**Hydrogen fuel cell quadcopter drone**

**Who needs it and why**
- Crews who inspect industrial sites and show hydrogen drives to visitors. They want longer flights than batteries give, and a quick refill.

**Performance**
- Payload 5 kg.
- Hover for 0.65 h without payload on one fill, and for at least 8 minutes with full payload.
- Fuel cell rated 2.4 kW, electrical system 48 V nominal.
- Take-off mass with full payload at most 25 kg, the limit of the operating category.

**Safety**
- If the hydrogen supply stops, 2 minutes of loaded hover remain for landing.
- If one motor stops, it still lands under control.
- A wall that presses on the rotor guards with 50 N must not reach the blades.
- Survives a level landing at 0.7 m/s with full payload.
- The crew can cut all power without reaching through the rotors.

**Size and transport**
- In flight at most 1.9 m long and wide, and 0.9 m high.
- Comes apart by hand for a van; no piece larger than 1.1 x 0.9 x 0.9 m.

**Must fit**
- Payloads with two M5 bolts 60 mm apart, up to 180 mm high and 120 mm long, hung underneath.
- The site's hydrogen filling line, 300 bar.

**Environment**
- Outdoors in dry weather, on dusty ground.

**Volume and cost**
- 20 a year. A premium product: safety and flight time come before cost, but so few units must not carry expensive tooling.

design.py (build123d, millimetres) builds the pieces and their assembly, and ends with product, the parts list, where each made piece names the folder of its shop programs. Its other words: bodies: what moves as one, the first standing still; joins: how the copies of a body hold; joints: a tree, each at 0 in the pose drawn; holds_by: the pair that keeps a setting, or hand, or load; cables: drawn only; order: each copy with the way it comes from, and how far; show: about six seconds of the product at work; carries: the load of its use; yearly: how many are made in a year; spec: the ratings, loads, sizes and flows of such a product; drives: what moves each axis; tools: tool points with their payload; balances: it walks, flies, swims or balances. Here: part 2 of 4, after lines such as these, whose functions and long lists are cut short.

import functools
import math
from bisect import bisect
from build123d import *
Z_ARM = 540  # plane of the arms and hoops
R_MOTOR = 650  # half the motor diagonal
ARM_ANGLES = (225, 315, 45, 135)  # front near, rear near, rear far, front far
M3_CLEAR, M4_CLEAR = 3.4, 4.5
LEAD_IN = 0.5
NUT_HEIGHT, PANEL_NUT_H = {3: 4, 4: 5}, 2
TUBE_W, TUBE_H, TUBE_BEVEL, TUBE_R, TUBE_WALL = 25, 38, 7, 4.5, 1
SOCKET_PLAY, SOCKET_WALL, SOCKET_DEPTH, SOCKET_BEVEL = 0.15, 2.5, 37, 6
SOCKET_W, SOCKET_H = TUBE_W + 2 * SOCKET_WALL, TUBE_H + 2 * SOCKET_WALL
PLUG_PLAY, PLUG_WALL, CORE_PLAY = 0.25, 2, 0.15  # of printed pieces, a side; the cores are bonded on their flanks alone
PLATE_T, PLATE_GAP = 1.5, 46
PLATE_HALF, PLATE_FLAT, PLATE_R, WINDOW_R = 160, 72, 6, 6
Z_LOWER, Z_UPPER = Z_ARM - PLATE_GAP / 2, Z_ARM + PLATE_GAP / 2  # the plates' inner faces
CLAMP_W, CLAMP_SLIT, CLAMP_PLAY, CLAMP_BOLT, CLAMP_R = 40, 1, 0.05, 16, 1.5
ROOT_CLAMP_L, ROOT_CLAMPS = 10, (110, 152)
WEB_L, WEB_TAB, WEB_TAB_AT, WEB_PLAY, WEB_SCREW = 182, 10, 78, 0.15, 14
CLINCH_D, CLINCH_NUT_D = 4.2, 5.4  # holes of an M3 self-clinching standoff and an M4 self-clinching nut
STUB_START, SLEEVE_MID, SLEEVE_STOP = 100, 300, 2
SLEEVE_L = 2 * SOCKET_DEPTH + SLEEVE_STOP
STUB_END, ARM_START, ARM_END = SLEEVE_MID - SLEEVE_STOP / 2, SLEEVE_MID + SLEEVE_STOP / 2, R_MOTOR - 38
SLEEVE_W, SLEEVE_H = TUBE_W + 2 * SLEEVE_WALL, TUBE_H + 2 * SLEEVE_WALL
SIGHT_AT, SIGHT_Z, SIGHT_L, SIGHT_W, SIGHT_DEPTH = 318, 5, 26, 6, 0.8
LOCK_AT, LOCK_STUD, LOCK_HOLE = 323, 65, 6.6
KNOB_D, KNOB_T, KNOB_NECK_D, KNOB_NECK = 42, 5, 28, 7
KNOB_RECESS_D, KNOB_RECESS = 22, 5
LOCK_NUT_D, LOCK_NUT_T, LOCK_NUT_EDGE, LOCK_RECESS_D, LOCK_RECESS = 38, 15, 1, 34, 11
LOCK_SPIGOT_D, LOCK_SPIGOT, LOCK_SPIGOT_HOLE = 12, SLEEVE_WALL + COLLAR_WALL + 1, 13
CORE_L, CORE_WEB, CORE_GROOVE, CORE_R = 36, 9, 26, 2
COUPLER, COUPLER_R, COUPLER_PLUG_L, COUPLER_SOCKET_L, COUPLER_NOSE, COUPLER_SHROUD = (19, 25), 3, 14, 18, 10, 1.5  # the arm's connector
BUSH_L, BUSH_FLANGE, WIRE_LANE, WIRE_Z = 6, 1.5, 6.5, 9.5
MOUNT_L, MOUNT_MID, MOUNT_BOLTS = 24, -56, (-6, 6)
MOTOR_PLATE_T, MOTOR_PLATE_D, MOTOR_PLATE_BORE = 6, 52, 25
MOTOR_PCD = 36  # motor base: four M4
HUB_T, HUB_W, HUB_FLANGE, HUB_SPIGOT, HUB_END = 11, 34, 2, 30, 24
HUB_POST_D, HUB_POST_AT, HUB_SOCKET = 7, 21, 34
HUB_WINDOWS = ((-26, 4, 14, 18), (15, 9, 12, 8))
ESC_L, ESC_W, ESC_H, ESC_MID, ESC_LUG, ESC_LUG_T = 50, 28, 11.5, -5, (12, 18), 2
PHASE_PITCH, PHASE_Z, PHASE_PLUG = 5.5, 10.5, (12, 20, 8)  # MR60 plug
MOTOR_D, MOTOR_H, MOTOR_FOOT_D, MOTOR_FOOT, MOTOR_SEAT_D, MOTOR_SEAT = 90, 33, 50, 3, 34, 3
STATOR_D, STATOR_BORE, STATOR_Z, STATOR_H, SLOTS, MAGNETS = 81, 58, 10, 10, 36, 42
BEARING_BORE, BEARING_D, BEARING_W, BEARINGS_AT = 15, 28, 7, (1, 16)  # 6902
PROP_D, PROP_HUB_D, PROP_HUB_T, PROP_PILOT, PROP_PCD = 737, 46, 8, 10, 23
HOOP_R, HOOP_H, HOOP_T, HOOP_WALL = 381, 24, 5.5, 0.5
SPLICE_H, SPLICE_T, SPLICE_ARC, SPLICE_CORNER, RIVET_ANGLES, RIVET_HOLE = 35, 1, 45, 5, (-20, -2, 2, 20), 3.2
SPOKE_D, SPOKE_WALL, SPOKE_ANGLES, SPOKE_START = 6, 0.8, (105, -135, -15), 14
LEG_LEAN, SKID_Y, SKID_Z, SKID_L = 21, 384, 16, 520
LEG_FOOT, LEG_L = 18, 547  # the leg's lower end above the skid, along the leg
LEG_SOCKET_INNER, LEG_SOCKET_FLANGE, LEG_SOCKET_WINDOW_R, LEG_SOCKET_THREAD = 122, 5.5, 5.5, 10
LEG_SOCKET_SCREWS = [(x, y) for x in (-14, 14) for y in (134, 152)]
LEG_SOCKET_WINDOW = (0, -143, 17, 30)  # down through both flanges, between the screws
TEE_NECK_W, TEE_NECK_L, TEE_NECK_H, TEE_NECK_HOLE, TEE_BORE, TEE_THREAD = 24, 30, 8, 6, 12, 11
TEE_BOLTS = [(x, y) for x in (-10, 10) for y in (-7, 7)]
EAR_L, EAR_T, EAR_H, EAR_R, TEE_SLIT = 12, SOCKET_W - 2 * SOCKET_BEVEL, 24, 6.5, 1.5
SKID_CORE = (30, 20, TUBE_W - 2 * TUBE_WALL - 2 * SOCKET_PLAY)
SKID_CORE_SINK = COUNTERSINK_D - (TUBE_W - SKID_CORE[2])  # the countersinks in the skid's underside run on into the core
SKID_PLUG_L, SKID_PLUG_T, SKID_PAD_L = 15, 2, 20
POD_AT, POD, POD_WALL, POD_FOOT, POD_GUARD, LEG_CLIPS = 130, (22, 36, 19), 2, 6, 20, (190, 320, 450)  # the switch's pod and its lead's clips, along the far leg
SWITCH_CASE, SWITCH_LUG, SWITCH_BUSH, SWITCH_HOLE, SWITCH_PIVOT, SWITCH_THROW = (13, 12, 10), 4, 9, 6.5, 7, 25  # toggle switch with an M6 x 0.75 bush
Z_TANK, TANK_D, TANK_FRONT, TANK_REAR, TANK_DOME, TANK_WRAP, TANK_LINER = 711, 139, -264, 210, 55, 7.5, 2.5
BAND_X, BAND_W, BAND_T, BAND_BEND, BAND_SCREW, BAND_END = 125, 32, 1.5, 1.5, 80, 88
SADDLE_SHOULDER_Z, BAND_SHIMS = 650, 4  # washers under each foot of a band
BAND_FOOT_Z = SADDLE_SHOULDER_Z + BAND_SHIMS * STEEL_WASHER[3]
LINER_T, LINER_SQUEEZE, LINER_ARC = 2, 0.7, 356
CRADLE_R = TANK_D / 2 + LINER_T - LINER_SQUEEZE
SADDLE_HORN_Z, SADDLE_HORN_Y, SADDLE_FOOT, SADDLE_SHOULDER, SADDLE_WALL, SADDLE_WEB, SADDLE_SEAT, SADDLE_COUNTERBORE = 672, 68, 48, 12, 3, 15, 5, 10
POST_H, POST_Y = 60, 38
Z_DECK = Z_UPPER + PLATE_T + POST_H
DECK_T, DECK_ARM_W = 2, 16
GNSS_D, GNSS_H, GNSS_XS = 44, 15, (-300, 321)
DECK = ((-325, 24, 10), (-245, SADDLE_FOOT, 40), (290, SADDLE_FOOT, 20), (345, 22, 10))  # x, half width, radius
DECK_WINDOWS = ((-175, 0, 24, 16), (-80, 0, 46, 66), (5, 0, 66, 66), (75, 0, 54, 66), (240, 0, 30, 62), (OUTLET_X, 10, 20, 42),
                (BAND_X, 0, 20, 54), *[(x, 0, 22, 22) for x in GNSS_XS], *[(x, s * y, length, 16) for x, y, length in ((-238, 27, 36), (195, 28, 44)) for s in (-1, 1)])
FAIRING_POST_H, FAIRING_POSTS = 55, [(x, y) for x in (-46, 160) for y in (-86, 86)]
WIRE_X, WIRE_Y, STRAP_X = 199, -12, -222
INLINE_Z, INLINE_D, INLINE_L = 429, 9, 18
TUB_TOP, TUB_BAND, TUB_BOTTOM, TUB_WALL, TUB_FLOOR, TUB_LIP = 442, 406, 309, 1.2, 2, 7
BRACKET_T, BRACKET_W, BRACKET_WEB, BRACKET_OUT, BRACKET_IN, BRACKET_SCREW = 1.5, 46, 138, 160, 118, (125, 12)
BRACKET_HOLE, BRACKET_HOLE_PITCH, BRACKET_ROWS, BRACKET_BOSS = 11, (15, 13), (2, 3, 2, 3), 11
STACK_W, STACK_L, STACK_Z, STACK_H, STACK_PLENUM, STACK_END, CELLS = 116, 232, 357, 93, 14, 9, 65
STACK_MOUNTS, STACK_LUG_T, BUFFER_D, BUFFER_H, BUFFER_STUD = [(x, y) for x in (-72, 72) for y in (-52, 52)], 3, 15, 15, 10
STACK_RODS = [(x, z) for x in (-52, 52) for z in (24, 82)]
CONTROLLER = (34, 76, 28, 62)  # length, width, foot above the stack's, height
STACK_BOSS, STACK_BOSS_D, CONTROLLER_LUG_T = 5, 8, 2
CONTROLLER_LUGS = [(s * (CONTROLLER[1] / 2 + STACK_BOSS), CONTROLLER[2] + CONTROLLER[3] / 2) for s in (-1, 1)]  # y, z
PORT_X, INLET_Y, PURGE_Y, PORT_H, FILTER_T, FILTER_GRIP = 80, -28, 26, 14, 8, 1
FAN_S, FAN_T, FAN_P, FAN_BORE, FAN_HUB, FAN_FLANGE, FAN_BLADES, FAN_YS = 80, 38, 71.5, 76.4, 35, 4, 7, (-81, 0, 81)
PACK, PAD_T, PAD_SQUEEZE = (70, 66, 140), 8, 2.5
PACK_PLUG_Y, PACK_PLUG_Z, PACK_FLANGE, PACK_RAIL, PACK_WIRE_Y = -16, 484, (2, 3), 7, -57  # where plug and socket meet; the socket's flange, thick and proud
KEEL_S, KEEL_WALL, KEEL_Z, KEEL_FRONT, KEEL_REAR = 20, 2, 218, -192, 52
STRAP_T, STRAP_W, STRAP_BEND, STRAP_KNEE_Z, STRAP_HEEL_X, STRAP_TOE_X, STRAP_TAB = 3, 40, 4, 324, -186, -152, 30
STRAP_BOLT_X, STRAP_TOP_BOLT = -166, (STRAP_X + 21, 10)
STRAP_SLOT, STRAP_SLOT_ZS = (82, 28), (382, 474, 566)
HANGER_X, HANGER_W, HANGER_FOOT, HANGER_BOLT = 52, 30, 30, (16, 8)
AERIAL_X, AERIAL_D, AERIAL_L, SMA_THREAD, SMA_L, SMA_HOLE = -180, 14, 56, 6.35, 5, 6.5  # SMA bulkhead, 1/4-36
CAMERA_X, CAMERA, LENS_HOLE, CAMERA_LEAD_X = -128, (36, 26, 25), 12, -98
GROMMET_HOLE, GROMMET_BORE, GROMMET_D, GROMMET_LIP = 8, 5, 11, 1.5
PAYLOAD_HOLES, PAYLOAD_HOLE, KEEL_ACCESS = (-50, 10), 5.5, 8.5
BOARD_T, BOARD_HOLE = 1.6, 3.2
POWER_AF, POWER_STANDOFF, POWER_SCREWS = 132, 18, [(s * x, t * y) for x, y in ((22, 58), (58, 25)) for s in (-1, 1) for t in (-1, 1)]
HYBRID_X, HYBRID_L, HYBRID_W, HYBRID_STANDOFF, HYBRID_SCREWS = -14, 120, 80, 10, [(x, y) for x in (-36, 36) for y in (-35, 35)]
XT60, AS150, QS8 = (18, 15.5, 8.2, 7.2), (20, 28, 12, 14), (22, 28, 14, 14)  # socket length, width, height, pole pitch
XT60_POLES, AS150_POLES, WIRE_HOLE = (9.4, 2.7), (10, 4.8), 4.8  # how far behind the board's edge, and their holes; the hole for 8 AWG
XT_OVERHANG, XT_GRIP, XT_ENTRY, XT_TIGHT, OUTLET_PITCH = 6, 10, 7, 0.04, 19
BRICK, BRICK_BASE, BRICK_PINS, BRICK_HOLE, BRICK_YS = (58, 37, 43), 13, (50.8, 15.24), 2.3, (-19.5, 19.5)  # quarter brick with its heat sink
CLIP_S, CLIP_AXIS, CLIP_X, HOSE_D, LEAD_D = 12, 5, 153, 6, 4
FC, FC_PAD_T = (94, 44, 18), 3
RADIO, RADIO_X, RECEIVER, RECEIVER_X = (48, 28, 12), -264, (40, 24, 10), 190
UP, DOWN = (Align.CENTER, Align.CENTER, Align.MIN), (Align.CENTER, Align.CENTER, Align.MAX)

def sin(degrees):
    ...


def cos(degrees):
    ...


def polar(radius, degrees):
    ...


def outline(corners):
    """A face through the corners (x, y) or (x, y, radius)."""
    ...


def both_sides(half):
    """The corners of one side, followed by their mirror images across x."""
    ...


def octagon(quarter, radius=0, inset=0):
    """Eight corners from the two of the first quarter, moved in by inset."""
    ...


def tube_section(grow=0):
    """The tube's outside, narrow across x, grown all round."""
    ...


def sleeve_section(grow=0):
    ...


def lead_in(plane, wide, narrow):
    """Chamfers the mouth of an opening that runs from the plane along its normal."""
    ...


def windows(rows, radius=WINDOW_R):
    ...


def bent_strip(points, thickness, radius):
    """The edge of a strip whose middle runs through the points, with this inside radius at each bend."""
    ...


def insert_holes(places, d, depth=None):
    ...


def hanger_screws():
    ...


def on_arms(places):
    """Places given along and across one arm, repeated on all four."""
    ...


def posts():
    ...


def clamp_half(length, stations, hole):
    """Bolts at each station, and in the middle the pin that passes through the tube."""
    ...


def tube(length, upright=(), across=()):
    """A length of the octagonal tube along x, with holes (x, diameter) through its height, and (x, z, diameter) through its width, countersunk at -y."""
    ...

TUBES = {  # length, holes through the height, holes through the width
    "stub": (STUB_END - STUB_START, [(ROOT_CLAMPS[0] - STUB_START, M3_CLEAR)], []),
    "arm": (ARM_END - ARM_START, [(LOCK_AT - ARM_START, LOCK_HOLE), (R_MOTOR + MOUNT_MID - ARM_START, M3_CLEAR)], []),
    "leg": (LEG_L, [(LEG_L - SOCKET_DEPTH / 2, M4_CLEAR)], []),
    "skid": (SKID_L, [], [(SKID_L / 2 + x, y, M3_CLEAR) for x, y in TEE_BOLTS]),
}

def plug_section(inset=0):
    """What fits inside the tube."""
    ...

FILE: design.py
def make_stub_bush():
    """Keeps the wires off the stub's sawn end."""
    with BuildPart() as bush:
        with BuildSketch(Plane.YZ):
            add(plug_section())
        extrude(amount=BUSH_L)
        chamfer(bush.faces().sort_by(Axis.X)[-1].edges(), LEAD_IN)
        with BuildSketch(Plane.YZ):
            add(tube_section())
        extrude(amount=-BUSH_FLANGE)
        with BuildSketch(Plane.YZ):
            add(plug_section(PLUG_WALL))
        extrude(amount=BUSH_L, both=True, mode=Mode.SUBTRACT)
    return bush.part


def coupler_section(grow=0):
    with BuildSketch(mode=Mode.PRIVATE) as section:
        RectangleRounded(COUPLER[0] + 2 * grow, COUPLER[1] + 2 * grow, max(COUPLER_R + grow, 0.5))
    return section.sketch


def coupler_seat(length, depth):
    """Fills a tube's end from x = 0, with a pocket for one half of the arm's connector."""
    with BuildPart(mode=Mode.PRIVATE) as seat:
        with BuildSketch(Plane.YZ):
            add(plug_section(CORE_PLAY - PLUG_PLAY))
        extrude(amount=length)
        chamfer(seat.faces().sort_by(Axis.X)[-1].edges(), LEAD_IN)
        with BuildSketch(Plane.YZ):
            add(coupler_section(SOCKET_PLAY))
        extrude(amount=depth, mode=Mode.SUBTRACT)
        lead_in(Plane.YZ, coupler_section(SOCKET_PLAY + LEAD_IN), coupler_section(SOCKET_PLAY))
    return seat.part


def make_arm_core():
    """Bonded into the arm's end. It holds the plug, and its web keeps the lock nut from crushing the tube; the wires pass in its grooves."""
    with BuildPart() as core:
        add(coupler_seat(CORE_L, COUPLER_PLUG_L))
        with BuildSketch(Plane.YZ.offset(COUPLER_PLUG_L)):
            with GridLocations(CORE_WEB + TUBE_W, 1, 2, 1):
                RectangleRounded(TUBE_W, CORE_GROOVE, CORE_R)
        extrude(amount=CORE_L, mode=Mode.SUBTRACT)
        with Locations((LOCK_AT - ARM_START, 0)):
            Hole(LOCK_HOLE / 2)
    return core.part


def make_stub_core():
    """Bonded into the stub's outer end, where it holds the socket."""
    with BuildPart() as core:
        add(coupler_seat(COUPLER_SOCKET_L + PLUG_WALL, COUPLER_SOCKET_L))
        with BuildSketch(Plane.YZ):
            add(coupler_section(-0.8))
        extrude(amount=COUPLER_SOCKET_L + PLUG_WALL, mode=Mode.SUBTRACT)
    return core.part


def make_arm_plug():
    """Its nose points to -x, and finds the socket as the arm goes home."""
    with BuildPart() as plug:
        with BuildSketch(Plane.YZ):
            add(coupler_section())
        extrude(amount=COUPLER_PLUG_L)
        with BuildSketch(Plane.YZ):
            add(keyed(*(size - 2 * COUPLER_SHROUD - 2 * PLUG_PLAY for size in COUPLER[::-1])), rotation=90)
        extrude(amount=-COUPLER_NOSE)
        chamfer(plug.faces().sort_by(Axis.X)[0].edges(), 1)
    return plug.part


def make_arm_socket():
    with BuildPart() as socket:
        with BuildSketch(Plane.YZ):
            add(coupler_section())
        extrude(amount=COUPLER_SOCKET_L)
        with BuildSketch(Plane.YZ):
            add(keyed(*(size - 2 * COUPLER_SHROUD for size in COUPLER[::-1])), rotation=90)
        extrude(amount=COUPLER_NOSE, mode=Mode.SUBTRACT)
    return socket.part


def socket_pocket(plane, turn=0):
    """Takes a tube's end: the plane lies on the mouth and looks out of it."""
    with BuildSketch(plane, mode=Mode.PRIVATE) as pocket:
        add(tube_section(SOCKET_PLAY), rotation=turn)
    with BuildSketch(plane, mode=Mode.PRIVATE) as mouth:
        add(tube_section(SOCKET_PLAY + LEAD_IN), rotation=turn)
    extrude(pocket.sketch, amount=SOCKET_DEPTH, dir=-plane.z_dir, mode=Mode.SUBTRACT)
    loft([mouth.sketch.face(), pocket.sketch.face().translate(-plane.z_dir * LEAD_IN)], ruled=True, mode=Mode.SUBTRACT)


def make_arm_sleeve():
    """The stub is bonded into one socket. The other lies lower by its play, so that the lock nut presses the arm against its roof."""
    with BuildPart() as sleeve:
        with BuildSketch(Plane.YZ):
            add(sleeve_section())
            add(stop_opening(), mode=Mode.SUBTRACT)
        extrude(amount=SLEEVE_L / 2, both=True)
        for s, drop in ((-1, 0), (1, SOCKET_PLAY)):
            socket_pocket(Plane((s * SLEEVE_L / 2, 0, -drop), (0, s, 0), (s, 0, 0)))
            with BuildSketch(Plane.XZ.offset(s * SLEEVE_W / 2)):
                with Locations((SIGHT_AT - SLEEVE_MID, SIGHT_Z)):
                    SlotOverall(SIGHT_L, SIGHT_W)
            extrude(amount=SIGHT_DEPTH, both=True, mode=Mode.SUBTRACT)
        with Locations((LOCK_AT - SLEEVE_MID, 0)):
            Hole(LOCK_HOLE / 2)
            Cylinder(LOCK_SPIGOT_HOLE / 2, SLEEVE_H, align=DOWN, mode=Mode.SUBTRACT)
    return sleeve.part


def stop_opening():
    """The cables' way through the shoulder between the sleeve's two sockets."""
    return octagon(((TUBE_W / 2 - TUBE_BEVEL, TUBE_H / 2), (TUBE_W / 2, TUBE_H / 2 - TUBE_BEVEL)), TUBE_R, TUBE_WALL)


def make_lock_knob():
    with BuildPart() as knob:
        Cylinder(KNOB_NECK_D / 2, KNOB_NECK, align=UP)
        with Locations((0, 0, KNOB_NECK)):
            Cylinder(KNOB_D / 2, KNOB_T, align=UP)
        rims = knob.edges().filter_by(GeomType.CIRCLE)
        chamfer([e for e in rims if e.radius > KNOB_NECK_D / 2 + 1 or e.center().Z < 1], LEAD_IN)
        Cylinder(KNOB_RECESS_D / 2, KNOB_RECESS, align=UP, mode=Mode.SUBTRACT)
        Hole(3)
    return knob.part


def make_lock_nut():
    """Knurled, and tightened by hand; its spigot reaches through the collar's tongue and the sleeve's floor, and bears on the arm."""
    with BuildPart() as nut:
        Cylinder(LOCK_NUT_D / 2, LOCK_NUT_T, align=UP)
        chamfer(nut.edges().filter_by(GeomType.CIRCLE), LOCK_NUT_EDGE)
        Cylinder(LOCK_SPIGOT_D / 2, LOCK_SPIGOT, align=DOWN)
        chamfer(nut.faces().sort_by(Axis.Z)[0].edges(), LEAD_IN)
        with Locations((0, 0, LOCK_NUT_T)):
            Cylinder(LOCK_RECESS_D / 2, LOCK_RECESS, align=DOWN, mode=Mode.SUBTRACT)
        Hole(3)
    return nut.part


# ---- Twin motor mount

def make_mount_cap():
    return clamp_half(MOUNT_L, MOUNT_BOLTS, M3_CLEAR)


def make_mount_seat():
    return clamp_half(MOUNT_L, MOUNT_BOLTS, 3)


def motor_screws():
    return [polar(MOTOR_PCD / 2, 45 + 90 * k) for k in range(4)]


def make_motor_plate():
    with BuildPart() as plate:
        with BuildSketch() as plan:
            add(outline(both_sides([(MOUNT_MID - MOUNT_L / 2, CLAMP_W / 2 + 1, 3), (0, CLAMP_W / 2 + 1)])))
            Circle(MOTOR_PLATE_D / 2)
            fillet([v for v in plan.vertices() if -MOTOR_PLATE_D / 2 < v.X < 0], WINDOW_R)
            Circle(MOTOR_PLATE_BORE / 2, mode=Mode.SUBTRACT)
            with Locations(*motor_screws()):
                Circle(M4_CLEAR / 2, mode=Mode.SUBTRACT)
            with Locations((MOUNT_MID, 0), *[(MOUNT_MID + u, s * CLAMP_BOLT) for u in MOUNT_BOLTS for s in (-1, 1)]):
                Circle(M3_CLEAR / 2, mode=Mode.SUBTRACT)
        extrude(amount=MOTOR_PLATE_T)
    return plate.part


def esc_lugs():
    return [(ESC_LUG[0], s * ESC_LUG[1]) for s in (-1, 1)]


def make_spoke_hub():
    """Plugs into the arm's end; carries a controller on each face, the three spokes, and two posts that prop the motor plates."""
    end = ARM_END - R_MOTOR
    with BuildPart() as hub:
        with BuildSketch(Plane.YZ.offset(end)):
            add(plug_section())
        extrude(amount=-HUB_SPIGOT)
        chamfer(hub.faces().sort_by(Axis.X)[0].edges(), LEAD_IN)
        with BuildSketch(Plane.YZ.offset(end)):
            add(tube_section(1))
        extrude(amount=HUB_FLANGE)
        with BuildSketch(Plane.YZ.offset(end + HUB_FLANGE)):
            add(plug_section(PLUG_WALL))
        extrude(amount=-HUB_SPIGOT - HUB_FLANGE, mode=Mode.SUBTRACT)
        with BuildSketch():
            add(outline(both_sides([(end + HUB_FLANGE / 2, TUBE_W / 2), (-HUB_W / 2, HUB_W / 2), (0, HUB_POST_AT + 2), (HUB_END - 6, HUB_POST_AT + 2, 5), (HUB_END, 8)])))
            add(windows(HUB_WINDOWS, 3), mode=Mode.SUBTRACT)
            for angle in SPOKE_ANGLES:
                Rectangle(HUB_SOCKET, HUB_T, rotation=angle, align=(Align.MIN, Align.CENTER))
        extrude(amount=HUB_T / 2, both=True)
        with Locations((0, -HUB_POST_AT), (0, HUB_POST_AT)):
            Cylinder(HUB_POST_D / 2, PLATE_GAP)
        for angle in SPOKE_ANGLES:
            with Locations(Rot(0, 0, angle) * Location((HUB_SOCKET, 0, 0), (0, 90, 0))):
                Cylinder(SPOKE_D / 2 + PLUG_PLAY, HUB_SOCKET - SPOKE_START, align=DOWN, mode=Mode.SUBTRACT)
                Cone(SPOKE_D / 2, SPOKE_D / 2 + 1, 1, align=DOWN, mode=Mode.SUBTRACT)
        with Locations(*esc_lugs(), (MOUNT_MID, 0)):
            Hole(M3_CLEAR / 2)
    return hub.part


def make_motor_controller():
    """Potted in a finned case; the phase socket looks outward."""
    outer = ESC_MID + ESC_L / 2
    with BuildPart() as esc:
        with BuildSketch():
            with Locations((ESC_MID, 0)):
                RectangleRounded(ESC_L, ESC_W, 2)
        extrude(amount=ESC_H)
        with Locations((ESC_MID, 0, ESC_H)), GridLocations(1, 4, 1, 6):
            Box(ESC_L, 2, 2.5, align=DOWN, mode=Mode.SUBTRACT)
        with BuildSketch():
            with Locations((ESC_LUG[0], 0)):
                SlotCenterToCenter(2 * ESC_LUG[1], 8, rotation=90)
            with Locations(*esc_lugs()):
                Circle(M3_CLEAR / 2, mode=Mode.SUBTRACT)
        extrude(amount=ESC_LUG_T)
        with BuildSketch(Plane.YZ.offset(outer)):
            with Locations((0, PHASE_Z - HUB_T / 2)):
                add(keyed(PHASE_PLUG[1] - 2, PHASE_PLUG[2] - 2))
        extrude(amount=-XT_ENTRY, mode=Mode.SUBTRACT)
    return esc.part


def keyed(width, height):
    """A plug's section, with two corners off so that it fits one way round."""
    key = height / 3.5
    return outline(both_sides([(width / 2, height / 2 - key), (width / 2 - key, height / 2), (-width / 2, height / 2)]))


def make_phase_plug():
    with BuildPart() as plug:
        with BuildSketch(Plane.YZ):
            add(keyed(*PHASE_PLUG[1:]))
        extrude(amount=PHASE_PLUG[0])
        with BuildSketch(Plane.YZ):
            add(keyed(PHASE_PLUG[1] - 2 + XT_TIGHT, PHASE_PLUG[2] - 2 + XT_TIGHT))
        extrude(amount=-XT_ENTRY)
    return plug.part


# ---- Motor, bought complete; its mounting face is z = 0

def ring(outer, inner, start, height, mode=Mode.ADD):
    with BuildSketch(Plane.XY.offset(start), mode=Mode.PRIVATE) as face:
        Circle(outer / 2)
        if inner:
            Circle(inner / 2, mode=Mode.SUBTRACT)
    extrude(face.sketch, amount=height, mode=mode)


def make_motor_base():
    with BuildPart() as base:
        ring(MOTOR_FOOT_D, 0, 0, MOTOR_FOOT)
        ring(MOTOR_D - 1, 0, MOTOR_FOOT, 1.5)
        ring(MOTOR_PCD + 9, 0, 0, 9)
        ring(BEARING_D + 5, 0, 0, BEARINGS_AT[1] + BEARING_W)
        ring(STATOR_BORE, 0, STATOR_Z + 3, 2.5)
        ring(STATOR_BORE, STATOR_BORE - 4, STATOR_Z, STATOR_H)
        with Locations((0, 0, STATOR_Z)), PolarLocations(STATOR_BORE / 2 - 7, 8):
            Cylinder(4.5, STATOR_H, align=UP, mode=Mode.SUBTRACT)
        with PolarLocations(MOTOR_FOOT_D / 2 + 3, 12, 15):
            Cylinder(2, MOTOR_FOOT + 2, align=UP, mode=Mode.SUBTRACT)
        Hole(BEARING_D / 2 - 1.5)
        ring(BEARING_D, 0, 0, BEARINGS_AT[0] + BEARING_W, Mode.SUBTRACT)
        ring(BEARING_D, 0, BEARINGS_AT[1], BEARING_W, Mode.SUBTRACT)
        with Locations(*motor_screws()):
            Cylinder(2, 8, align=UP, mode=Mode.SUBTRACT)
    return base.part


def stator_teeth(width, outer, inner):
    with PolarLocations((outer + inner) / 4, SLOTS):
        Rectangle((outer - inner) / 2, width)


def make_motor_stator():
    with BuildPart() as core:
        with BuildSketch(Plane.XY.offset(STATOR_Z)):
            Circle(STATOR_BORE / 2 + 2.5)
            stator_teeth(2.4, STATOR_D - 1, STATOR_BORE + 2)
            stator_teeth(5.4, STATOR_D, STATOR_D - 2)
            Circle(STATOR_BORE / 2, mode=Mode.SUBTRACT)
        extrude(amount=STATOR_H)
    return core.part


def make_motor_windings():
    """A coil on each tooth, joined by the ring of their ends."""
    with BuildPart() as windings:
        with BuildSketch(Plane.XY.offset(STATOR_Z - 2.5)):
            stator_teeth(5.2, STATOR_D - 2, STATOR_BORE + 5.2)
        extrude(amount=STATOR_H + 5)
        ring(STATOR_BORE + 8, STATOR_BORE + 3, STATOR_Z - 3.5, 2)
        with BuildSketch(Plane.XY.offset(STATOR_Z)):
            stator_teeth(2.4, STATOR_D, STATOR_BORE)
        extrude(amount=STATOR_H, mode=Mode.SUBTRACT)
    return windings.part


def make_motor_magnets():
    """The steel ring with its magnets, 0.4 from the teeth."""
    with BuildPart() as magnets:
        ring(MOTOR_D - 2, STATOR_D + 4, STATOR_Z - 1, STATOR_H + 2)
        with BuildSketch(Plane.XY.offset(STATOR_Z)):
            with PolarLocations(STATOR_D / 2 + 0.4, MAGNETS):
                Rectangle(2, 4.8, align=(Align.MIN, Align.CENTER))
        extrude(amount=STATOR_H)
    return magnets.part


def prop_screws():
    return [polar(PROP_PCD / 2, 45 + 90 * k) for k in range(4)]


def make_motor_bell():
    """Bell and hollow shaft; the propeller's seat has a pilot and four M3."""
    top, shoulder = MOTOR_H - MOTOR_SEAT, BEARINGS_AT[1] + BEARING_W
    with BuildPart() as bell:
        ring(MOTOR_D, 0, MOTOR_FOOT + 2, top - MOTOR_FOOT - 2)
        chamfer(bell.faces().sort_by(Axis.Z)[-1].edges(), 1.5)
        ring(MOTOR_D - 2, 0, 0, top - 3, Mode.SUBTRACT)
        with PolarLocations(MOTOR_D / 3, 8):
            Cylinder(6, MOTOR_H, align=UP, mode=Mode.SUBTRACT)
        ring(MOTOR_SEAT_D, 0, shoulder + 2, MOTOR_H - shoulder - 2)
        ring(BEARING_BORE + 4, 0, shoulder, 2)
        ring(BEARING_BORE, 0, BEARINGS_AT[0], shoulder)
        ring(PROP_PILOT, 0, MOTOR_H, PROP_HUB_T / 2)
        ring(8, 0, 0, shoulder, Mode.SUBTRACT)
        with Locations(*[(x, y, MOTOR_H) for x, y in prop_screws()]):
            Cylinder(1.5, 7, align=DOWN, mode=Mode.SUBTRACT)
    return bell.part


def make_motor_bearing_outer_ring():
    with BuildPart() as outer:
        ring(BEARING_D, BEARING_BORE + 4.3, 0, BEARING_W)
        for z in (0, BEARING_W - 0.4):
            ring(BEARING_D - 4, 0, z, 0.4, Mode.SUBTRACT)
    return outer.part


def make_motor_bearing_inner_ring():
    with BuildPart() as inner:
        ring(BEARING_BORE + 4.2, BEARING_BORE, 0, BEARING_W)
    return inner.part


def make_motor_wave_washer():
    with BuildPart() as washer:
        ring(BEARING_BORE + 4, BEARING_BORE, BEARINGS_AT[0] - 0.6, 0.6)
    return washer.part


def make_motor_retainer():
    with BuildPart() as retainer:
        ring(BEARING_BORE + 4, 0, BEARINGS_AT[0] - 2.6, 2)
        ring(BEARING_BORE - 0.2, 0, BEARINGS_AT[0] - 0.6, 0.6)
        ring(8, 0, BEARINGS_AT[0], 8)
        hex_socket(4, BEARINGS_AT[0] + 1, 3.6)
    return retainer.part


# ---- Landing gear, drawn for the near side

LEG_PLACE = Location((0, -SKID_Y, SKID_Z + TUBE_W / 2), (-LEG_LEAN, 0, 0))
LEG_MOUTH, TEE_TOP = LEG_FOOT + LEG_L - SOCKET_DEPTH, LEG_FOOT + SOCKET_DEPTH


def beside_leg(across, along=None, z=None):
    """(y, z) of a point that lies across from the leg's axis, toward the body, at a length along it or at a height."""
    if along is None:
        along = (z - LEG_PLACE.position.Z + across * sin(LEG_LEAN)) / cos(LEG_LEAN)
    point = (LEG_PLACE * Pos(0, across, along)).position
    return point.Y, point.Z


def leg_socket_section():
    half, inner, low, high = SOCKET_W / 2, -LEG_SOCKET_INNER, Z_LOWER + LEG_SOCKET_FLANGE, Z_UPPER - LEG_SOCKET_FLANGE
    with BuildSketch(mode=Mode.PRIVATE) as section:
        add(outline([(inner, Z_LOWER, 1), (-PLATE_HALF - 2, Z_LOWER, 20), beside_leg(half, LEG_MOUTH), beside_leg(-half, LEG_MOUTH), (*beside_leg(-half, z=Z_UPPER), 4), (inner, Z_UPPER, 1)]))
        corners = [(inner - LEG_SOCKET_FLANGE, low), beside_leg(half, z=low), beside_leg(half, z=high), (inner - LEG_SOCKET_FLANGE, high)]
        add(outline([(*c, LEG_SOCKET_WINDOW_R) for c in corners]), mode=Mode.SUBTRACT)
    return section.sketch


def web_screws():
    return [Location((s * WEB_SCREW, -LEG_SOCKET_INNER, Z_ARM), (-90, 0, 0)) for s in (-1, 1)]


def make_leg_socket():
    with BuildPart() as socket:
        with BuildSketch(Plane.YZ):
            add(leg_socket_section())
        extrude(amount=SOCKET_H / 2, both=True)
        socket_pocket(Plane(LEG_PLACE * Location((0, 0, LEG_MOUTH), (180, 0, 0))), 90)
        with Locations(LEG_PLACE * Location((0, 0, LEG_MOUTH + SOCKET_DEPTH / 2), (0, 90, 0))):
            Cylinder(M4_CLEAR / 2, 2 * SOCKET_H, mode=Mode.SUBTRACT)
        with Locations(*[(x, -y, z) for x, y in LEG_SOCKET_SCREWS for z in (Z_LOWER, Z_UPPER)]):
            Cylinder(2, 2 * LEG_SOCKET_THREAD, mode=Mode.SUBTRACT)
        with Locations(*web_screws()):
            Cylinder(2, LEG_SOCKET_FLANGE, align=DOWN, mode=Mode.SUBTRACT)
        with BuildSketch(Plane.XY.offset(Z_ARM)):
            add(windows([LEG_SOCKET_WINDOW]))
        extrude(amount=PLATE_GAP, both=True, mode=Mode.SUBTRACT)
    return socket.part


def make_leg():
    return tube(*TUBES["leg"])


def make_skid():
    return tube(*TUBES["skid"])


TEE_BASE = Plane(Rot(LEG_LEAN, 0, 0))  # the skid's top, seen from the leg
PINCH_AT = (-SOCKET_H / 2 - EAR_L / 2, TEE_TOP - EAR_H / 2)
SLIT_END = 1 - TUBE_H / 2


def tee_section():
    a, b, ear = SOCKET_H / 2, SOCKET_W / 2, SOCKET_H / 2 + EAR_L
    return outline(both_sides([(a, b - SOCKET_BEVEL, 1), (a - SOCKET_BEVEL, b, 1), (SOCKET_BEVEL - a, b, 1), (-a, EAR_T / 2, EAR_R), (-ear, EAR_T / 2, 1)]))


def under_ear():
    """What is cut away under the pinch ear, seen along y."""
    x, z, far = -SOCKET_H / 2, TEE_TOP - EAR_H, -SOCKET_H
    return outline([(x, -SOCKET_W), (x, z, EAR_R), (far, z), (far, -SOCKET_W)])


def tee_neck():
    return windows([(0, 0, TEE_NECK_L, TEE_NECK_W)], 3)[0]


def make_tee():
    """A slit collar on the leg, with a slanted foot that stands on the skid."""
    with BuildPart() as tee:
        with BuildSketch():
            add(tee_section())
        extrude(amount=TEE_TOP)
        split(bisect_by=TEE_BASE.offset(TEE_NECK_H))
        with BuildSketch(TEE_BASE):
            add(tee_neck())
        extrude(amount=TEE_NECK_H)
        with BuildSketch(Plane.XZ):
            add(under_ear())
        extrude(amount=SOCKET_W, both=True, mode=Mode.SUBTRACT)
        socket_pocket(Plane.XY.offset(TEE_TOP), 90)
        Hole(TEE_BORE / 2)  # drains the leg
        with Locations((SLIT_END, 0, 0)):
            Box(SOCKET_H, TEE_SLIT, 2 * TEE_TOP, align=(Align.MAX, Align.CENTER, Align.CENTER), mode=Mode.SUBTRACT)
        with Locations(Location((PINCH_AT[0], 0, PINCH_AT[1]), (90, 0, 0))):
            Cylinder(2, SOCKET_W, mode=Mode.SUBTRACT)
            Cylinder(M4_CLEAR / 2, SOCKET_W, align=UP, mode=Mode.SUBTRACT)
        with Locations(TEE_BASE):
            with Locations(*TEE_BOLTS):
                Cylinder(1.5, TEE_THREAD, align=UP, mode=Mode.SUBTRACT)
            with Locations(Location((0, 0, TEE_NECK_H / 2), (90, 0, 0))):
                Cylinder(TEE_NECK_HOLE / 2, TEE_NECK_W, mode=Mode.SUBTRACT)
    return tee.part


def make_skid_core():
    """Bonded between the skid's flats, so that the tee's screws clamp solid metal."""
    with BuildPart() as core:
        Box(*SKID_CORE)
        with Locations(Location((0, 0, -SKID_CORE[2] / 2), (180, 0, 0))), Locations(*TEE_BOLTS):
            CounterSinkHole(M3_CLEAR / 2, SKID_CORE_SINK / 2, counter_sink_angle=90)
        Hole(TEE_BORE / 2)
    return core.part


def make_switch_pod():
    """Bonded to the leg at z = 0, with y along it. The switch hangs in its roof, between two guards; the lead leaves at the upper end."""
    width, length, height = POD
    with BuildPart() as pod:
        with BuildSketch(Plane.YZ):
            Rectangle(length + 2 * POD_FOOT, POD_WALL, align=(Align.CENTER, Align.MIN))
            Rectangle(length, height + POD_GUARD, align=(Align.CENTER, Align.MIN))
            add(windows([(0, height + POD_GUARD, length - 2 * POD_WALL, 2 * POD_GUARD)], 3), mode=Mode.SUBTRACT)
        extrude(amount=width / 2, both=True)
        fillet(pod.edges().filter_by(Axis.Y).group_by(Axis.Z)[-1], WINDOW_R)
        Box(width - 2 * POD_WALL, length - 2 * POD_WALL, height - POD_WALL, align=UP, mode=Mode.SUBTRACT)
        Hole(SWITCH_HOLE / 2)
        with Locations(Location((0, 0, CLIP_AXIS), (-90, 0, 0))):
            Cylinder(LEAD_D / 2 + PLUG_PLAY, length, align=UP, mode=Mode.SUBTRACT)
    return pod.part


def make_skid_plug():
    """Closes the skid's end, and wraps under it as a wear pad."""
    with BuildPart() as plug:
        with BuildSketch(Plane.YZ):
            add(plug_section(), rotation=90)
        extrude(amount=-SKID_PLUG_L)
        chamfer(plug.faces().sort_by(Axis.X)[0].edges(), LEAD_IN)
        with BuildSketch(Plane.YZ):
            add(plug_section(PLUG_WALL), rotation=90)
        extrude(amount=-SKID_PLUG_L, mode=Mode.SUBTRACT)
        with BuildSketch(Plane.YZ):
            add(tube_section(), rotation=90)
        extrude(amount=SKID_PLUG_T)
        with BuildSketch(Plane.XZ):
            under = -TUBE_W / 2 - PLUG_PLAY
            add(outline([(SKID_PLUG_T, under + 2), (SKID_PLUG_T, -SKID_Z, 1), (-SKID_PAD_L, -SKID_Z, 1), (-SKID_PAD_L, under), (0, under), (0, under + 2)]))
        extrude(amount=TUBE_H / 2 - TUBE_BEVEL - 3, both=True)
    return plug.part


# ---- Cylinder carrier

def strap_top_bolts():
    return [(STRAP_TOP_BOLT[0], s * STRAP_TOP_BOLT[1]) for s in (-1, 1)]


def make_deck():
    with BuildPart() as deck:
        with BuildSketch() as plan:
            add(outline(both_sides(DECK)))
            with Locations(*[(x, 0) for x, _ in FAIRING_POSTS[::2]]):
                SlotCenterToCenter(2 * FAIRING_POSTS[1][1], DECK_ARM_W, rotation=90)
            fillet([v for v in plan.vertices() if abs(abs(v.Y) - SADDLE_FOOT) < 0.01 and abs(v.X) < 200], WINDOW_R)
            add(windows(DECK_WINDOWS), mode=Mode.SUBTRACT)
            with Locations(*posts(), *strap_top_bolts()):
                Circle(M4_CLEAR / 2, mode=Mode.SUBTRACT)
            with Locations(*FAIRING_POSTS):
                Circle(M3_CLEAR / 2, mode=Mode.SUBTRACT)
        extrude(amount=DECK_T)
    return deck.part


def make_saddle():
    """The cylinder's axis is x."""
    foot, shoulder, horn = Z_DECK + DECK_T - Z_TANK, SADDLE_SHOULDER_Z - Z_TANK, SADDLE_HORN_Z - Z_TANK
    side = [(SADDLE_FOOT, foot), (BAND_END, shoulder - SADDLE_SHOULDER), (BAND_END, shoulder), (SADDLE_HORN_Y, shoulder), (SADDLE_HORN_Y, horn)]
    with BuildPart() as saddle:
        with BuildSketch(Plane.YZ):
            add(outline(side + [(-y, z) for y, z in reversed(side)]))
            Circle(CRADLE_R, mode=Mode.SUBTRACT)
            for s in (-1, 1):
                add(outline([(s * 46, foot + 4, 1), (s * 74, shoulder - 11, 1), (s * 63, shoulder - 2, 2), (s * 63, horn - 6, 1), (s * 46, shoulder, 2)]), mode=Mode.SUBTRACT)
                add(outline([(s * 5, foot + SADDLE_WALL, 1), (s * 30, foot + SADDLE_WALL, 1), (s * 30, foot + 16, 1), (s * 5, foot + 10, 1)]), mode=Mode.SUBTRACT)
        extrude(amount=BAND_W / 2, both=True)
        with BuildSketch(*[Plane.YZ.offset(s * BAND_W / 2) for s in (-1, 1)]):  # only the cradle and the foot keep the band's width
            with Locations((0, foot + SADDLE_WALL)):
                Rectangle(2 * BAND_END, TANK_D, align=(Align.CENTER, Align.MIN))
            Circle(CRADLE_R + SADDLE_WALL, mode=Mode.SUBTRACT)
        extrude(amount=(BAND_W - SADDLE_WEB) / 2, both=True, mode=Mode.SUBTRACT)
        with Locations(*[(0, s * POST_Y, foot + SADDLE_SEAT) for s in (-1, 1)]):
            Hole(M4_CLEAR / 2)
            Cylinder(SADDLE_COUNTERBORE / 2, TANK_D / 2, align=UP, mode=Mode.SUBTRACT)
        insert_holes([(0, s * BAND_SCREW, shoulder) for s in (-1, 1)], 4, 2 * SADDLE_SHOULDER)
    return saddle.part


def make_band():
    """Its feet are screwed tight on shims, as many as leave the foam liner squeezed by a third: fewer take up a thinner cylinder or foam that has set, more let in a thicker one."""
    foot = BAND_FOOT_Z - Z_TANK
    with BuildPart() as band:
        with BuildSketch(Plane.YZ):
            with BuildLine():
                for t in (0, BAND_T):
                    CenterArc((0, 0), CRADLE_R + t, 0, 180)
                    for s in (-1, 1):
                        FilletPolyline((s * (CRADLE_R + t), 0), (s * (CRADLE_R + t), foot + t), (s * BAND_END, foot + t), radius=BAND_BEND + BAND_T - t)
                for s in (-1, 1):
                    Line((s * BAND_END, foot), (s * BAND_END, foot + BAND_T))
            make_face()
        extrude(amount=BAND_W / 2, both=True)
        with Locations((0, -BAND_SCREW, foot), (0, BAND_SCREW, foot)):
            Cylinder(M4_CLEAR / 2, 4 * BAND_T, mode=Mode.SUBTRACT)
    return band.part


def make_band_liner():
    """Wrapped round the cylinder, with its ends at the bottom."""
    with BuildPart() as liner:
        with BuildSketch(Plane.XY.rotated((-90 + (360 - LINER_ARC) / 2, 0, 0))):
            with Locations((0, TANK_D / 2)):
                Rectangle(BAND_W, LINER_T, align=(Align.CENTER, Align.MIN))
        revolve(axis=Axis.X, revolution_arc=LINER_ARC)
    return liner.part


# ---- Fuel cell, bought complete; the fans' face is z = 0

def fan_screws():
    return [(x * FAN_P / 2, y + s * FAN_P / 2) for y in FAN_YS for x in (-1, 1) for s in (-1, 1)]


def rod_holes():
    with Locations(*[Location((x, 0, z), (90, 0, 0)) for x, z in STACK_RODS]):
        Cylinder(2, 2 * STACK_L, mode=Mode.SUBTRACT)


def controller_lugs(off_wall):
    return [Location((STACK_W / 2 + off_wall, y, z), (0, 90, 0)) for y, z in CONTROLLER_LUGS]


def make_stack_housing():
    """Two ribbed end plates, side walls, and the plenum that carries the fans."""
    with BuildPart() as housing:
        Box(STACK_W, STACK_L, STACK_H + FILTER_T, align=UP)
        with Locations((0, 0, 5)):
            Box(STACK_W - 3, STACK_L - 2 * STACK_END, STACK_H + FILTER_T, align=UP, mode=Mode.SUBTRACT)
        for s in (-1, 1):
            with BuildSketch(Plane.XZ.offset(s * STACK_L / 2)):
                with Locations((0, (STACK_H + STACK_PLENUM) / 2)):
                    Rectangle(76, 66)
                    for slant in (-41, 41):
                        Rectangle(120, 4, rotation=slant, mode=Mode.SUBTRACT)
            extrude(amount=STACK_END - 3, both=True, mode=Mode.SUBTRACT)
        with BuildSketch():
            with Locations(*[(0, y) for _, y in STACK_MOUNTS[:2]]):
                SlotCenterToCenter(2 * STACK_MOUNTS[-1][0], BUFFER_D)
            with Locations(*[(0, y) for y in FAN_YS[::2]]):
                Rectangle(FAN_S, FAN_S + 4)
        extrude(amount=STACK_LUG_T)
        with Locations(*fan_screws()):
            Cylinder(4, STACK_PLENUM - 2, align=UP)
        with Locations(*[(0, y, 0) for y in FAN_YS]):
            Cylinder(FAN_HUB - 3, 5, align=UP, mode=Mode.SUBTRACT)
        with Locations(*STACK_MOUNTS):
            Hole(M4_CLEAR / 2)
        with Locations(*fan_screws()):
            Cylinder(2, STACK_PLENUM - 4, align=UP, mode=Mode.SUBTRACT)
        with Locations(*controller_lugs(STACK_BOSS)):
            Cylinder(STACK_BOSS_D / 2, STACK_BOSS, align=DOWN)
            Hole(3 / 2, STACK_BOSS + 0.5)
        rod_holes()
    return housing.part


def make_stack_cells():
    """The pack of cells, with an air channel down through each."""
    length = STACK_L - 2 * STACK_END - 2
    with BuildPart() as cells:
        with BuildSketch(Plane.XY.offset(STACK_PLENUM)):
            Rectangle(STACK_W - 3, length)
            with GridLocations(1, length / CELLS, 1, CELLS):
                Rectangle(STACK_W - 22, 1.4, mode=Mode.SUBTRACT)
        extrude(amount=STACK_H - STACK_PLENUM)
        rod_holes()
    return cells.part


def make_stack_collector():
    with BuildPart() as collector:
        with Locations((0, STACK_L / 2 - STACK_END - 0.5, STACK_PLENUM)):
            Box(STACK_W - 3, 1, STACK_H - STACK_PLENUM, align=UP)
        rod_holes()
    return collector.part


def make_stack_tie_rod():
    with BuildPart() as rod:
        Cylinder(2, STACK_L)
        with BuildSketch(Plane.XY.offset(STACK_L / 2), Plane.XY.offset(-STACK_L / 2 - 3)):
            RegularPolygon(3.5, 6, major_radius=False)
        extrude(amount=3)
    return rod.part

def make_stack_controller():
    """Controller and cell monitor, with the supply valve above and the purge valve below."""
    length, width, foot, height = CONTROLLER
    with BuildPart() as box:
        with Locations((STACK_W / 2 + length / 2, 0, foot)):
            Box(length, width, height, align=UP)
        fillet(box.edges().filter_by(Axis.Z).group_by(Axis.X)[-1], 4)
        with BuildSketch(Plane.YZ.offset(STACK_W / 2 + STACK_BOSS)):
            with Locations((0, CONTROLLER_LUGS[0][1])):
                SlotCenterToCenter(2 * CONTROLLER_LUGS[1][0], STACK_BOSS_D)
            with Locations(*CONTROLLER_LUGS):
                Circle(M3_CLEAR / 2, mode=Mode.SUBTRACT)
        extrude(amount=CONTROLLER_LUG_T)
        with Locations((PORT_X, INLET_Y, foot + height), (PORT_X, PURGE_Y, foot - PORT_H)):
            Cylinder(6, PORT_H, align=UP)  # push-in ports for 6 mm hose
            Cylinder(2, PORT_H, align=UP, mode=Mode.SUBTRACT)
    return box.part


def make_air_filter():
    with BuildPart() as pad:
        with BuildSketch():
            RectangleRounded(STACK_W - 3 + FILTER_GRIP, STACK_L - 2 * STACK_END + FILTER_GRIP, 2)
        extrude(amount=FILTER_T)
    return pad.part


def make_fan_frame():
    """The outlet is z = 0."""
    with BuildPart() as frame:
        with BuildSketch(Plane.XY, Plane.XY.offset(FAN_T - FAN_FLANGE)):
            RectangleRounded(FAN_S, FAN_S, 3.5)
        extrude(amount=FAN_FLANGE)
        Cylinder(FAN_S / 2 - 0.2, FAN_T, align=UP)
        with GridLocations(FAN_P, FAN_P, 2, 2):
            Cylinder(3.8, FAN_T, align=UP)
            Hole(4.3 / 2)
        Hole(FAN_BORE / 2)
        Cylinder(FAN_HUB / 2, 3, align=UP)
        for turn in (0, 90):
            Box(FAN_BORE + 1, 4, 3, rotation=(0, 0, turn), align=UP)
        Cylinder(4, FAN_T / 2, align=UP)  # bearing tube
    return frame.part


def make_fan_rotor():
    low, high, tip = 3.4, FAN_T - 0.5, FAN_BORE / 2 - 1
    with BuildPart() as blade:
        for r, lean in ((FAN_HUB / 2 - 3, 66), (tip - 2.5, 50)):
            with BuildSketch(Plane((r, 0, (low + high) / 2), (0, cos(lean), sin(lean)), (1, 0, 0))):
                Rectangle(0.8 * (high - low) / sin(lean), 1.2)
        loft()
    with BuildPart() as rotor:
        ring(FAN_HUB, 0, low, high - low)
        with PolarLocations(0, FAN_BLADES):
            add(blade.part)
        Cylinder(4.03, FAN_T / 2, align=UP, mode=Mode.SUBTRACT)
    return rotor.part


def make_stack_mount():
    with BuildPart() as mount:
        Cylinder(BUFFER_D / 2, BUFFER_H, align=UP)
        Cylinder(2, BUFFER_STUD, align=DOWN)
        with Locations((0, 0, BUFFER_H)):
            Cylinder(2, 6, align=DOWN, mode=Mode.SUBTRACT)
    return mount.part


BRACKET_HOLES = ((*BRACKET_SCREW, M4_CLEAR), (ROOT_CLAMPS[1], CLAMP_BOLT, M3_CLEAR))  # in the foot, and in the top


def bracket_path():
    """The middle of the sheet, (along the arm, z)."""
    top, foot = Z_LOWER - PLATE_T - BRACKET_T / 2, TUB_TOP + BRACKET_T / 2
    return [(BRACKET_IN, foot), (BRACKET_WEB, foot), (BRACKET_WEB, top), (BRACKET_OUT, top)]


def bracket_vents():
    """(across, z) of the honeycomb of holes in the web."""
    middle, (across, up) = (TUB_TOP + Z_LOWER - PLATE_T) / 2, BRACKET_HOLE_PITCH
    return [((k - (count - 1) / 2) * across, middle + (row - (len(BRACKET_ROWS) - 1) / 2) * up) for row, count in enumerate(BRACKET_ROWS) for k in range(count)]


def make_tub_bracket():
    with BuildPart() as bracket:
        with BuildSketch(Plane.XZ):
            add(bent_strip(bracket_path(), BRACKET_T, BRACKET_T))
        extrude(amount=BRACKET_W / 2, both=True)
        for r, v, d in BRACKET_HOLES:
            with Locations((r, -v), (r, v)):
                Cylinder(d / 2, Z_ARM, align=UP, mode=Mode.SUBTRACT)
        with Locations(*[Location((BRACKET_WEB, v, z), (0, 90, 0)) for v, z in bracket_vents()]):
            Cylinder(BRACKET_HOLE / 2, 4 * BRACKET_T, mode=Mode.SUBTRACT)
    return bracket.part


def make_battery():
    with BuildPart() as pack:
        Box(*PACK, align=UP)
        fillet(pack.edges(), 3)
    return pack.part


# ---- Payload keel

KEEL_TOP = KEEL_Z + KEEL_S / 2
KEEL_BOLTS = (STRAP_BOLT_X, HANGER_X - HANGER_BOLT[0])
KEEL_HOLES = [  # x, diameter, the walls that it passes
    *[(x, M4_CLEAR, "upper") for x in KEEL_BOLTS], *[(x, KEEL_ACCESS, "lower") for x in KEEL_BOLTS], *[(x, PAYLOAD_HOLE, "both") for x in PAYLOAD_HOLES],
    (CAMERA_X, LENS_HOLE, "both"), (AERIAL_X, SMA_HOLE, "lower"), (CAMERA_LEAD_X, GROMMET_HOLE, "upper")]


def make_keel():
    with BuildPart() as keel:
        with BuildSketch(Plane.YZ.offset(KEEL_FRONT)):
            Rectangle(KEEL_S, KEEL_S)
            Rectangle(KEEL_S - 2 * KEEL_WALL, KEEL_S - 2 * KEEL_WALL, mode=Mode.SUBTRACT)
        extrude(amount=KEEL_REAR - KEEL_FRONT)
        for x, d, walls in KEEL_HOLES:
            with Locations((x, 0, 0)):
                Cylinder(d / 2, KEEL_S, align={"both": Align.CENTER, "upper": UP, "lower": DOWN}[walls], mode=Mode.SUBTRACT)
    return keel.part


def strap_path():
    top, foot = Z_DECK - STRAP_T / 2, KEEL_TOP + STRAP_T / 2
    return [(STRAP_X + STRAP_TAB, top), (STRAP_X, top), (STRAP_X, STRAP_KNEE_Z), (STRAP_HEEL_X, foot), (STRAP_TOE_X, foot)]


def make_keel_strap():
    with BuildPart() as strap:
        with BuildSketch(Plane.XZ):
            add(bent_strip(strap_path(), STRAP_T, STRAP_BEND))
        extrude(amount=STRAP_W / 2, both=True)
        with Locations(*[(x, y, Z_DECK) for x, y in strap_top_bolts()]):
            Cylinder(CLINCH_NUT_D / 2, 4 * STRAP_T, mode=Mode.SUBTRACT)
        with Locations((STRAP_BOLT_X, 0, KEEL_TOP)):
            Cylinder(M4_CLEAR / 2, 4 * STRAP_T, mode=Mode.SUBTRACT)
        with BuildSketch(Plane.YZ.offset(STRAP_X)):
            with Locations(*[(0, z) for z in STRAP_SLOT_ZS]):
                SlotOverall(*STRAP_SLOT, rotation=90)
        extrude(amount=STRAP_T, both=True, mode=Mode.SUBTRACT)
    return strap.part


def hanger_path():
    top, foot = TUB_BOTTOM - STRAP_T / 2, KEEL_TOP + STRAP_T / 2
    return [(HANGER_X - HANGER_FOOT, foot), (HANGER_X, foot), (HANGER_X, top), (HANGER_X + HANGER_FOOT, top)]


def make_keel_hanger():
    with BuildPart() as hanger:
        with BuildSketch(Plane.XZ):
            add(bent_strip(hanger_path(), STRAP_T, STRAP_BEND))
        extrude(amount=HANGER_W / 2, both=True)
        with Locations(*hanger_screws(), (KEEL_BOLTS[1], 0, KEEL_TOP)):
            Cylinder(M4_CLEAR / 2, 4 * STRAP_T, mode=Mode.SUBTRACT)
    return hanger.part


# ---- Boards, plugs and avionics

# Sockets on each board: x and y on its edge, and the way that the mouth looks.
POWER_OUTLETS = [(x, y, ARM_ANGLES[k // 2]) for k, (x, y) in enumerate(on_arms([(POWER_AF / 2, s * OUTLET_PITCH / 2) for s in (1, -1)]))]
POWER_INLET, HYBRID_INLET, HYBRID_OUTLET = (-POWER_AF / 2, 0, 180), (HYBRID_L / 2, 0, 0), (-HYBRID_L / 2, 0, 180)
PACK_WIRES = [(s * QS8[3] / 2, PACK_WIRE_Y) for s in (-1, 1)]  # minus and plus, soldered into the power board


def bare_board(shape, screws, small_sockets, large_sockets, pins, pin_hole):
    with BuildPart() as board:
        with BuildSketch():
            add(shape)
            for places, hole in ((screws, BOARD_HOLE), (pins, pin_hole)):
                with Locations(*places):
                    Circle(hole / 2, mode=Mode.SUBTRACT)
            for sockets, size, (back, hole) in ((small_sockets, XT60, XT60_POLES), (large_sockets, AS150, AS150_POLES)):
                for x, y, way in sockets:
                    with Locations(*[Location((x, y), way) * Pos(-back, s * size[3] / 2) for s in (-1, 1)]):
                        Circle(hole / 2, mode=Mode.SUBTRACT)
        extrude(amount=BOARD_T)
    return board.part


def make_power_board():
    return bare_board(RegularPolygon(POWER_AF / 2, 8, major_radius=False, rotation=22.5), POWER_SCREWS, POWER_OUTLETS, [POWER_INLET], PACK_WIRES, WIRE_HOLE)


def make_hybrid_board():
    pins = [(s * BRICK_PINS[0] / 2, y + t * BRICK_PINS[1] / 2) for y in BRICK_YS for s in (-1, 1) for t in (-1, 1)]
    return bare_board(Rectangle(HYBRID_L, HYBRID_W), HYBRID_SCREWS, [], [HYBRID_INLET, HYBRID_OUTLET], pins, BRICK_HOLE)


def make_converter():
    """Its fins stand in the air that the stack draws in."""
    with BuildPart() as converter:
        Box(*BRICK, align=UP)
        with Locations((0, 0, BRICK_BASE)), GridLocations(5, 1, 11, 1):
            Box(3.5, BRICK[1], BRICK[2], align=UP, mode=Mode.SUBTRACT)
    return converter.part


# The key of a plug is at its minus pole: toward -y on an outlet, whose live contacts are sunk, and toward +y on an inlet.
OUTLET, INLET = 180, 0


def power_socket(size, key):
    """Lies on a board whose edge is x = 0."""
    length, width, height, _ = size
    with BuildPart() as socket:
        with BuildSketch(Plane.YZ.offset(XT_OVERHANG)):
            with Locations((0, height / 2)):
                Rectangle(width, height)
        extrude(amount=-length)
        with BuildSketch(Plane.YZ.offset(XT_OVERHANG)):
            with Locations((0, height / 2)):
                add(keyed(width - 2, height - 2), rotation=key)
        extrude(amount=-XT_ENTRY, mode=Mode.SUBTRACT)
    return socket.part


def power_plug(size, key):
    _, width, height, _ = size
    with BuildPart() as plug:
        for inset, length in ((0, XT_GRIP), (2 - XT_TIGHT, -XT_ENTRY)):
            with BuildSketch(Plane.YZ.offset(XT_OVERHANG)):
                with Locations((0, height / 2)):
                    add(keyed(width - inset, height - inset), rotation=key)
            extrude(amount=length)
    return plug.part


def make_xt60_socket():
    return power_socket(XT60, OUTLET)


def make_xt60_plug():
    return power_plug(XT60, OUTLET)


def make_supply_outlet():
    return power_socket(AS150, OUTLET)


def make_supply_outlet_plug():
    return power_plug(AS150, OUTLET)


def make_supply_inlet():
    return power_socket(AS150, INLET)


def make_supply_inlet_plug():
    return power_plug(AS150, INLET)


def make_pack_socket():
    length, width, height, _ = QS8
    with BuildPart() as socket:
        add(power_socket(QS8, INLET))
        with Locations((XT_OVERHANG - length / 2, 0, 0)):
            Box(PACK_FLANGE[0], width + 2 * PACK_FLANGE[1], height, align=UP)
    return socket.part


def make_pack_plug():
    return power_plug(QS8, INLET)


def cased(size, radius=3):
    """A small cased unit, with a row of sockets in each end."""
    with BuildPart(mode=Mode.PRIVATE) as case:
        with BuildSketch():
            RectangleRounded(*size[:2], radius)
        extrude(amount=size[2])
        with Locations(*[(s * size[0] / 2, 0, size[2] / 2) for s in (-1, 1)]):
            Box(1, size[1] - 2 * radius, size[2] - 4, mode=Mode.SUBTRACT)
    return case.part


def make_flight_controller():
    with BuildPart() as controller:
        add(cased(FC, 2))
        with Locations((0, 0, FC[2])):
            Box(38, 38, 14, align=UP)  # the three inertial units and the compass
    return controller.part


def make_controller_pad():
    with BuildPart() as pad:
        with BuildSketch():
            RectangleRounded(FC[0] - 10, FC[1] - 4, 3)
        extrude(amount=FC_PAD_T)
    return pad.part


def make_telemetry_radio():
    return cased(RADIO)


def make_receiver():
    return cased(RECEIVER)


def make_satellite_antenna():
    with BuildPart() as antenna:
        Cylinder(GNSS_D / 2, GNSS_H, align=UP)
        fillet(antenna.faces().sort_by(Axis.Z)[-1].edges(), 6)
    return antenna.part


def make_aerial():
    with BuildPart() as aerial:
        Cylinder(AERIAL_D / 2, AERIAL_L, align=DOWN)
        fillet(aerial.faces().sort_by(Axis.Z)[0].edges(), 3)
        Cylinder(SMA_THREAD / 2, SMA_L, align=UP)
    return aerial.part


def make_camera():
    """Looks down through the keel."""
    with BuildPart() as camera:
        Box(*CAMERA, align=UP)
        chamfer(camera.faces().sort_by(Axis.Z)[-1].edges(), 3)
        Cylinder(LENS_HOLE / 2 - 0.1, KEEL_S, align=DOWN)
    return camera.part


def make_inline_plug():
    """The coupling in the keel's lead, so that the keel comes off."""
    with BuildPart() as plug:
        Cylinder(INLINE_D / 2, INLINE_L)
        chamfer(plug.edges().filter_by(GeomType.CIRCLE), 2)
    return plug.part


def make_grommet():
    with BuildPart() as grommet:
        for z in (0, -KEEL_WALL - GROMMET_LIP):
            ring(GROMMET_D, GROMMET_BORE, z, GROMMET_LIP)
        ring(GROMMET_HOLE, GROMMET_BORE, -KEEL_WALL, KEEL_WALL)
    return grommet.part


def make_cable_clip(d):
    """Self-adhesive; the cable lies along x and snaps in from above."""
    with BuildPart() as clip:
        with BuildSketch(Plane.YZ):
            Rectangle(d + 2, CLIP_AXIS + d / 2, align=(Align.CENTER, Align.MIN))
            with Locations((0, CLIP_AXIS)):
                Circle(d / 2, mode=Mode.SUBTRACT)
                Rectangle(0.75 * d, d, align=(Align.CENTER, Align.MIN), mode=Mode.SUBTRACT)
        extrude(amount=CLIP_S / 4, both=True)
        Box(CLIP_S, CLIP_S, 1.5, align=UP)
    return clip.part


def make_rangefinder():
    """Its spigot sits in the keel's end; the lenses look down."""
    bore = KEEL_S - 2 * KEEL_WALL - 2 * PLUG_PLAY
    with BuildPart() as finder:
        with BuildSketch(Plane.XZ):
            add(outline([(0, -KEEL_S / 2), (9, -KEEL_S / 2), (15, -2), (15, KEEL_S / 2), (0, KEEL_S / 2)]))
        extrude(amount=KEEL_S / 2 + 2, both=True)
        Box(10, bore, bore, align=(Align.MAX, Align.CENTER, Align.CENTER))
        with Locations(*[(4.5, s * 5.5, -KEEL_S / 2) for s in (-1, 1)]):
            Cylinder(3.5, 2, mode=Mode.SUBTRACT)
    return finder.part


def make_arming_switch():
    """The case seats behind the wall at z = 0."""
    with BuildPart() as switch:
        Box(*SWITCH_CASE, align=DOWN)
        with GridLocations(4.7, 4.8, 3, 2):
            Box(0.8, 2, SWITCH_CASE[2] + SWITCH_LUG, align=DOWN)
        Cylinder(3, SWITCH_BUSH, align=UP)
        with Locations((0, 0, SWITCH_PIVOT - 2.4)):
            Cylinder(2.2, SWITCH_BUSH, align=UP, mode=Mode.SUBTRACT)
    return switch.part


def make_switch_lever():
    with BuildPart() as lever:
        Sphere(2.15)
        Cylinder(1, 5, align=UP)
        with Locations((0, 0, 5)):
            Cylinder(2.2, 10, align=UP)  # the cap, which is pulled out to unlock it
        fillet(lever.faces().sort_by(Axis.Z)[-1].edges(), 1)
    return lever.part


def make_led():
    with BuildPart() as led:
        Cylinder(2.5, 8.6, align=UP)
        fillet(led.faces().sort_by(Axis.Z)[-1].edges(), 2.4)
        Cylinder(2.9, 1, align=UP)
        Box(3, 0.5, 4, align=DOWN)
    return led.part


# ---- Standard parts

def hex_socket(across, top, depth):
    with BuildSketch(Plane.XY.offset(top), mode=Mode.PRIVATE) as socket:
        RegularPolygon(across / 2, 6, major_radius=False)
    extrude(socket.sketch, amount=-depth, mode=Mode.SUBTRACT)


@functools.cache
def make_screw(standard, d, length):
    with BuildPart() as screw:
        Cylinder(d / 2, length, align=DOWN)
        if standard == "ISO4762":
            Cylinder({3: 5.5, 4: 7}[d] / 2, d, align=UP)
            hex_socket({3: 2.5, 4: 3}[d], d, 0.55 * d)
        elif standard == "ISO7380":
            with BuildSketch(Plane.XZ):
                with BuildLine():
                    Polyline((0.4 * d, 0.55 * d), (0, 0.55 * d), (0, 0), (0.95 * d, 0), (0.95 * d, 0.08 * d))
                    RadiusArc((0.95 * d, 0.08 * d), (0.4 * d, 0.55 * d), -d)
                make_face()
            revolve(axis=Axis.Z)
            hex_socket({3: 2, 4: 2.5}[d], 0.55 * d, 0.35 * d)
        else:
            Cone(d / 2, 1.12 * d, 0.62 * d, align=DOWN)
            hex_socket(2, 0, 0.4 * d)
    return screw.part


@functools.cache
def make_nut(d):
    across = {3: 5.5, 4: 7}[d]
    with BuildPart() as nut:
        with BuildSketch():
            RegularPolygon(across / 2, 6, major_radius=False)
        extrude(amount=0.8 * d)
        Cylinder(0.47 * across, NUT_HEIGHT[d], align=UP)
        Hole(d / 2)
    return nut.part


@functools.cache
def make_bush(outer, bore, start, height):
    """Inserts, washers, self-clinching standoffs and the lock stud."""
    with BuildPart() as bush:
        ring(outer, bore, start, height)
    return bush.part


def make_panel_nut(d):
    with BuildPart() as nut:
        with BuildSketch():
            RegularPolygon(4, 6, major_radius=False)
            Circle(d / 2, mode=Mode.SUBTRACT)
        extrude(amount=PANEL_NUT_H)
    return nut.part


def make_clinch_nut():
    with BuildPart() as nut:
        ring(CLINCH_NUT_D, 4, -0.9, 0.9)
        ring(7.9, 4, 0, 2)
    return nut.part


def make_standoff(d, across, length):
    with BuildPart() as standoff:
        with BuildSketch():
            RegularPolygon(across / 2, 6, major_radius=False)
        extrude(amount=length)
        for z in (0, length - 3 * d):
            ring(d, 0, z, 3 * d, Mode.SUBTRACT)
    return standoff.part


RIVET_GRIP = SPLICE_T + HOOP_WALL


def make_rivet():
    with BuildPart() as rivet:
        Cylinder(1.5, RIVET_GRIP, align=DOWN)
        for z, way in ((0, 1), (-RIVET_GRIP, -1)):
            with BuildSketch(Plane.XZ):
                with BuildLine():
                    Polyline((0, z + way * 1.8), (0, z), (2.6, z))
                    TangentArc((0, z + way * 1.8), (2.6, z), tangent=(1, 0))
                make_face()
            revolve(axis=Axis.Z)
    return rivet.part
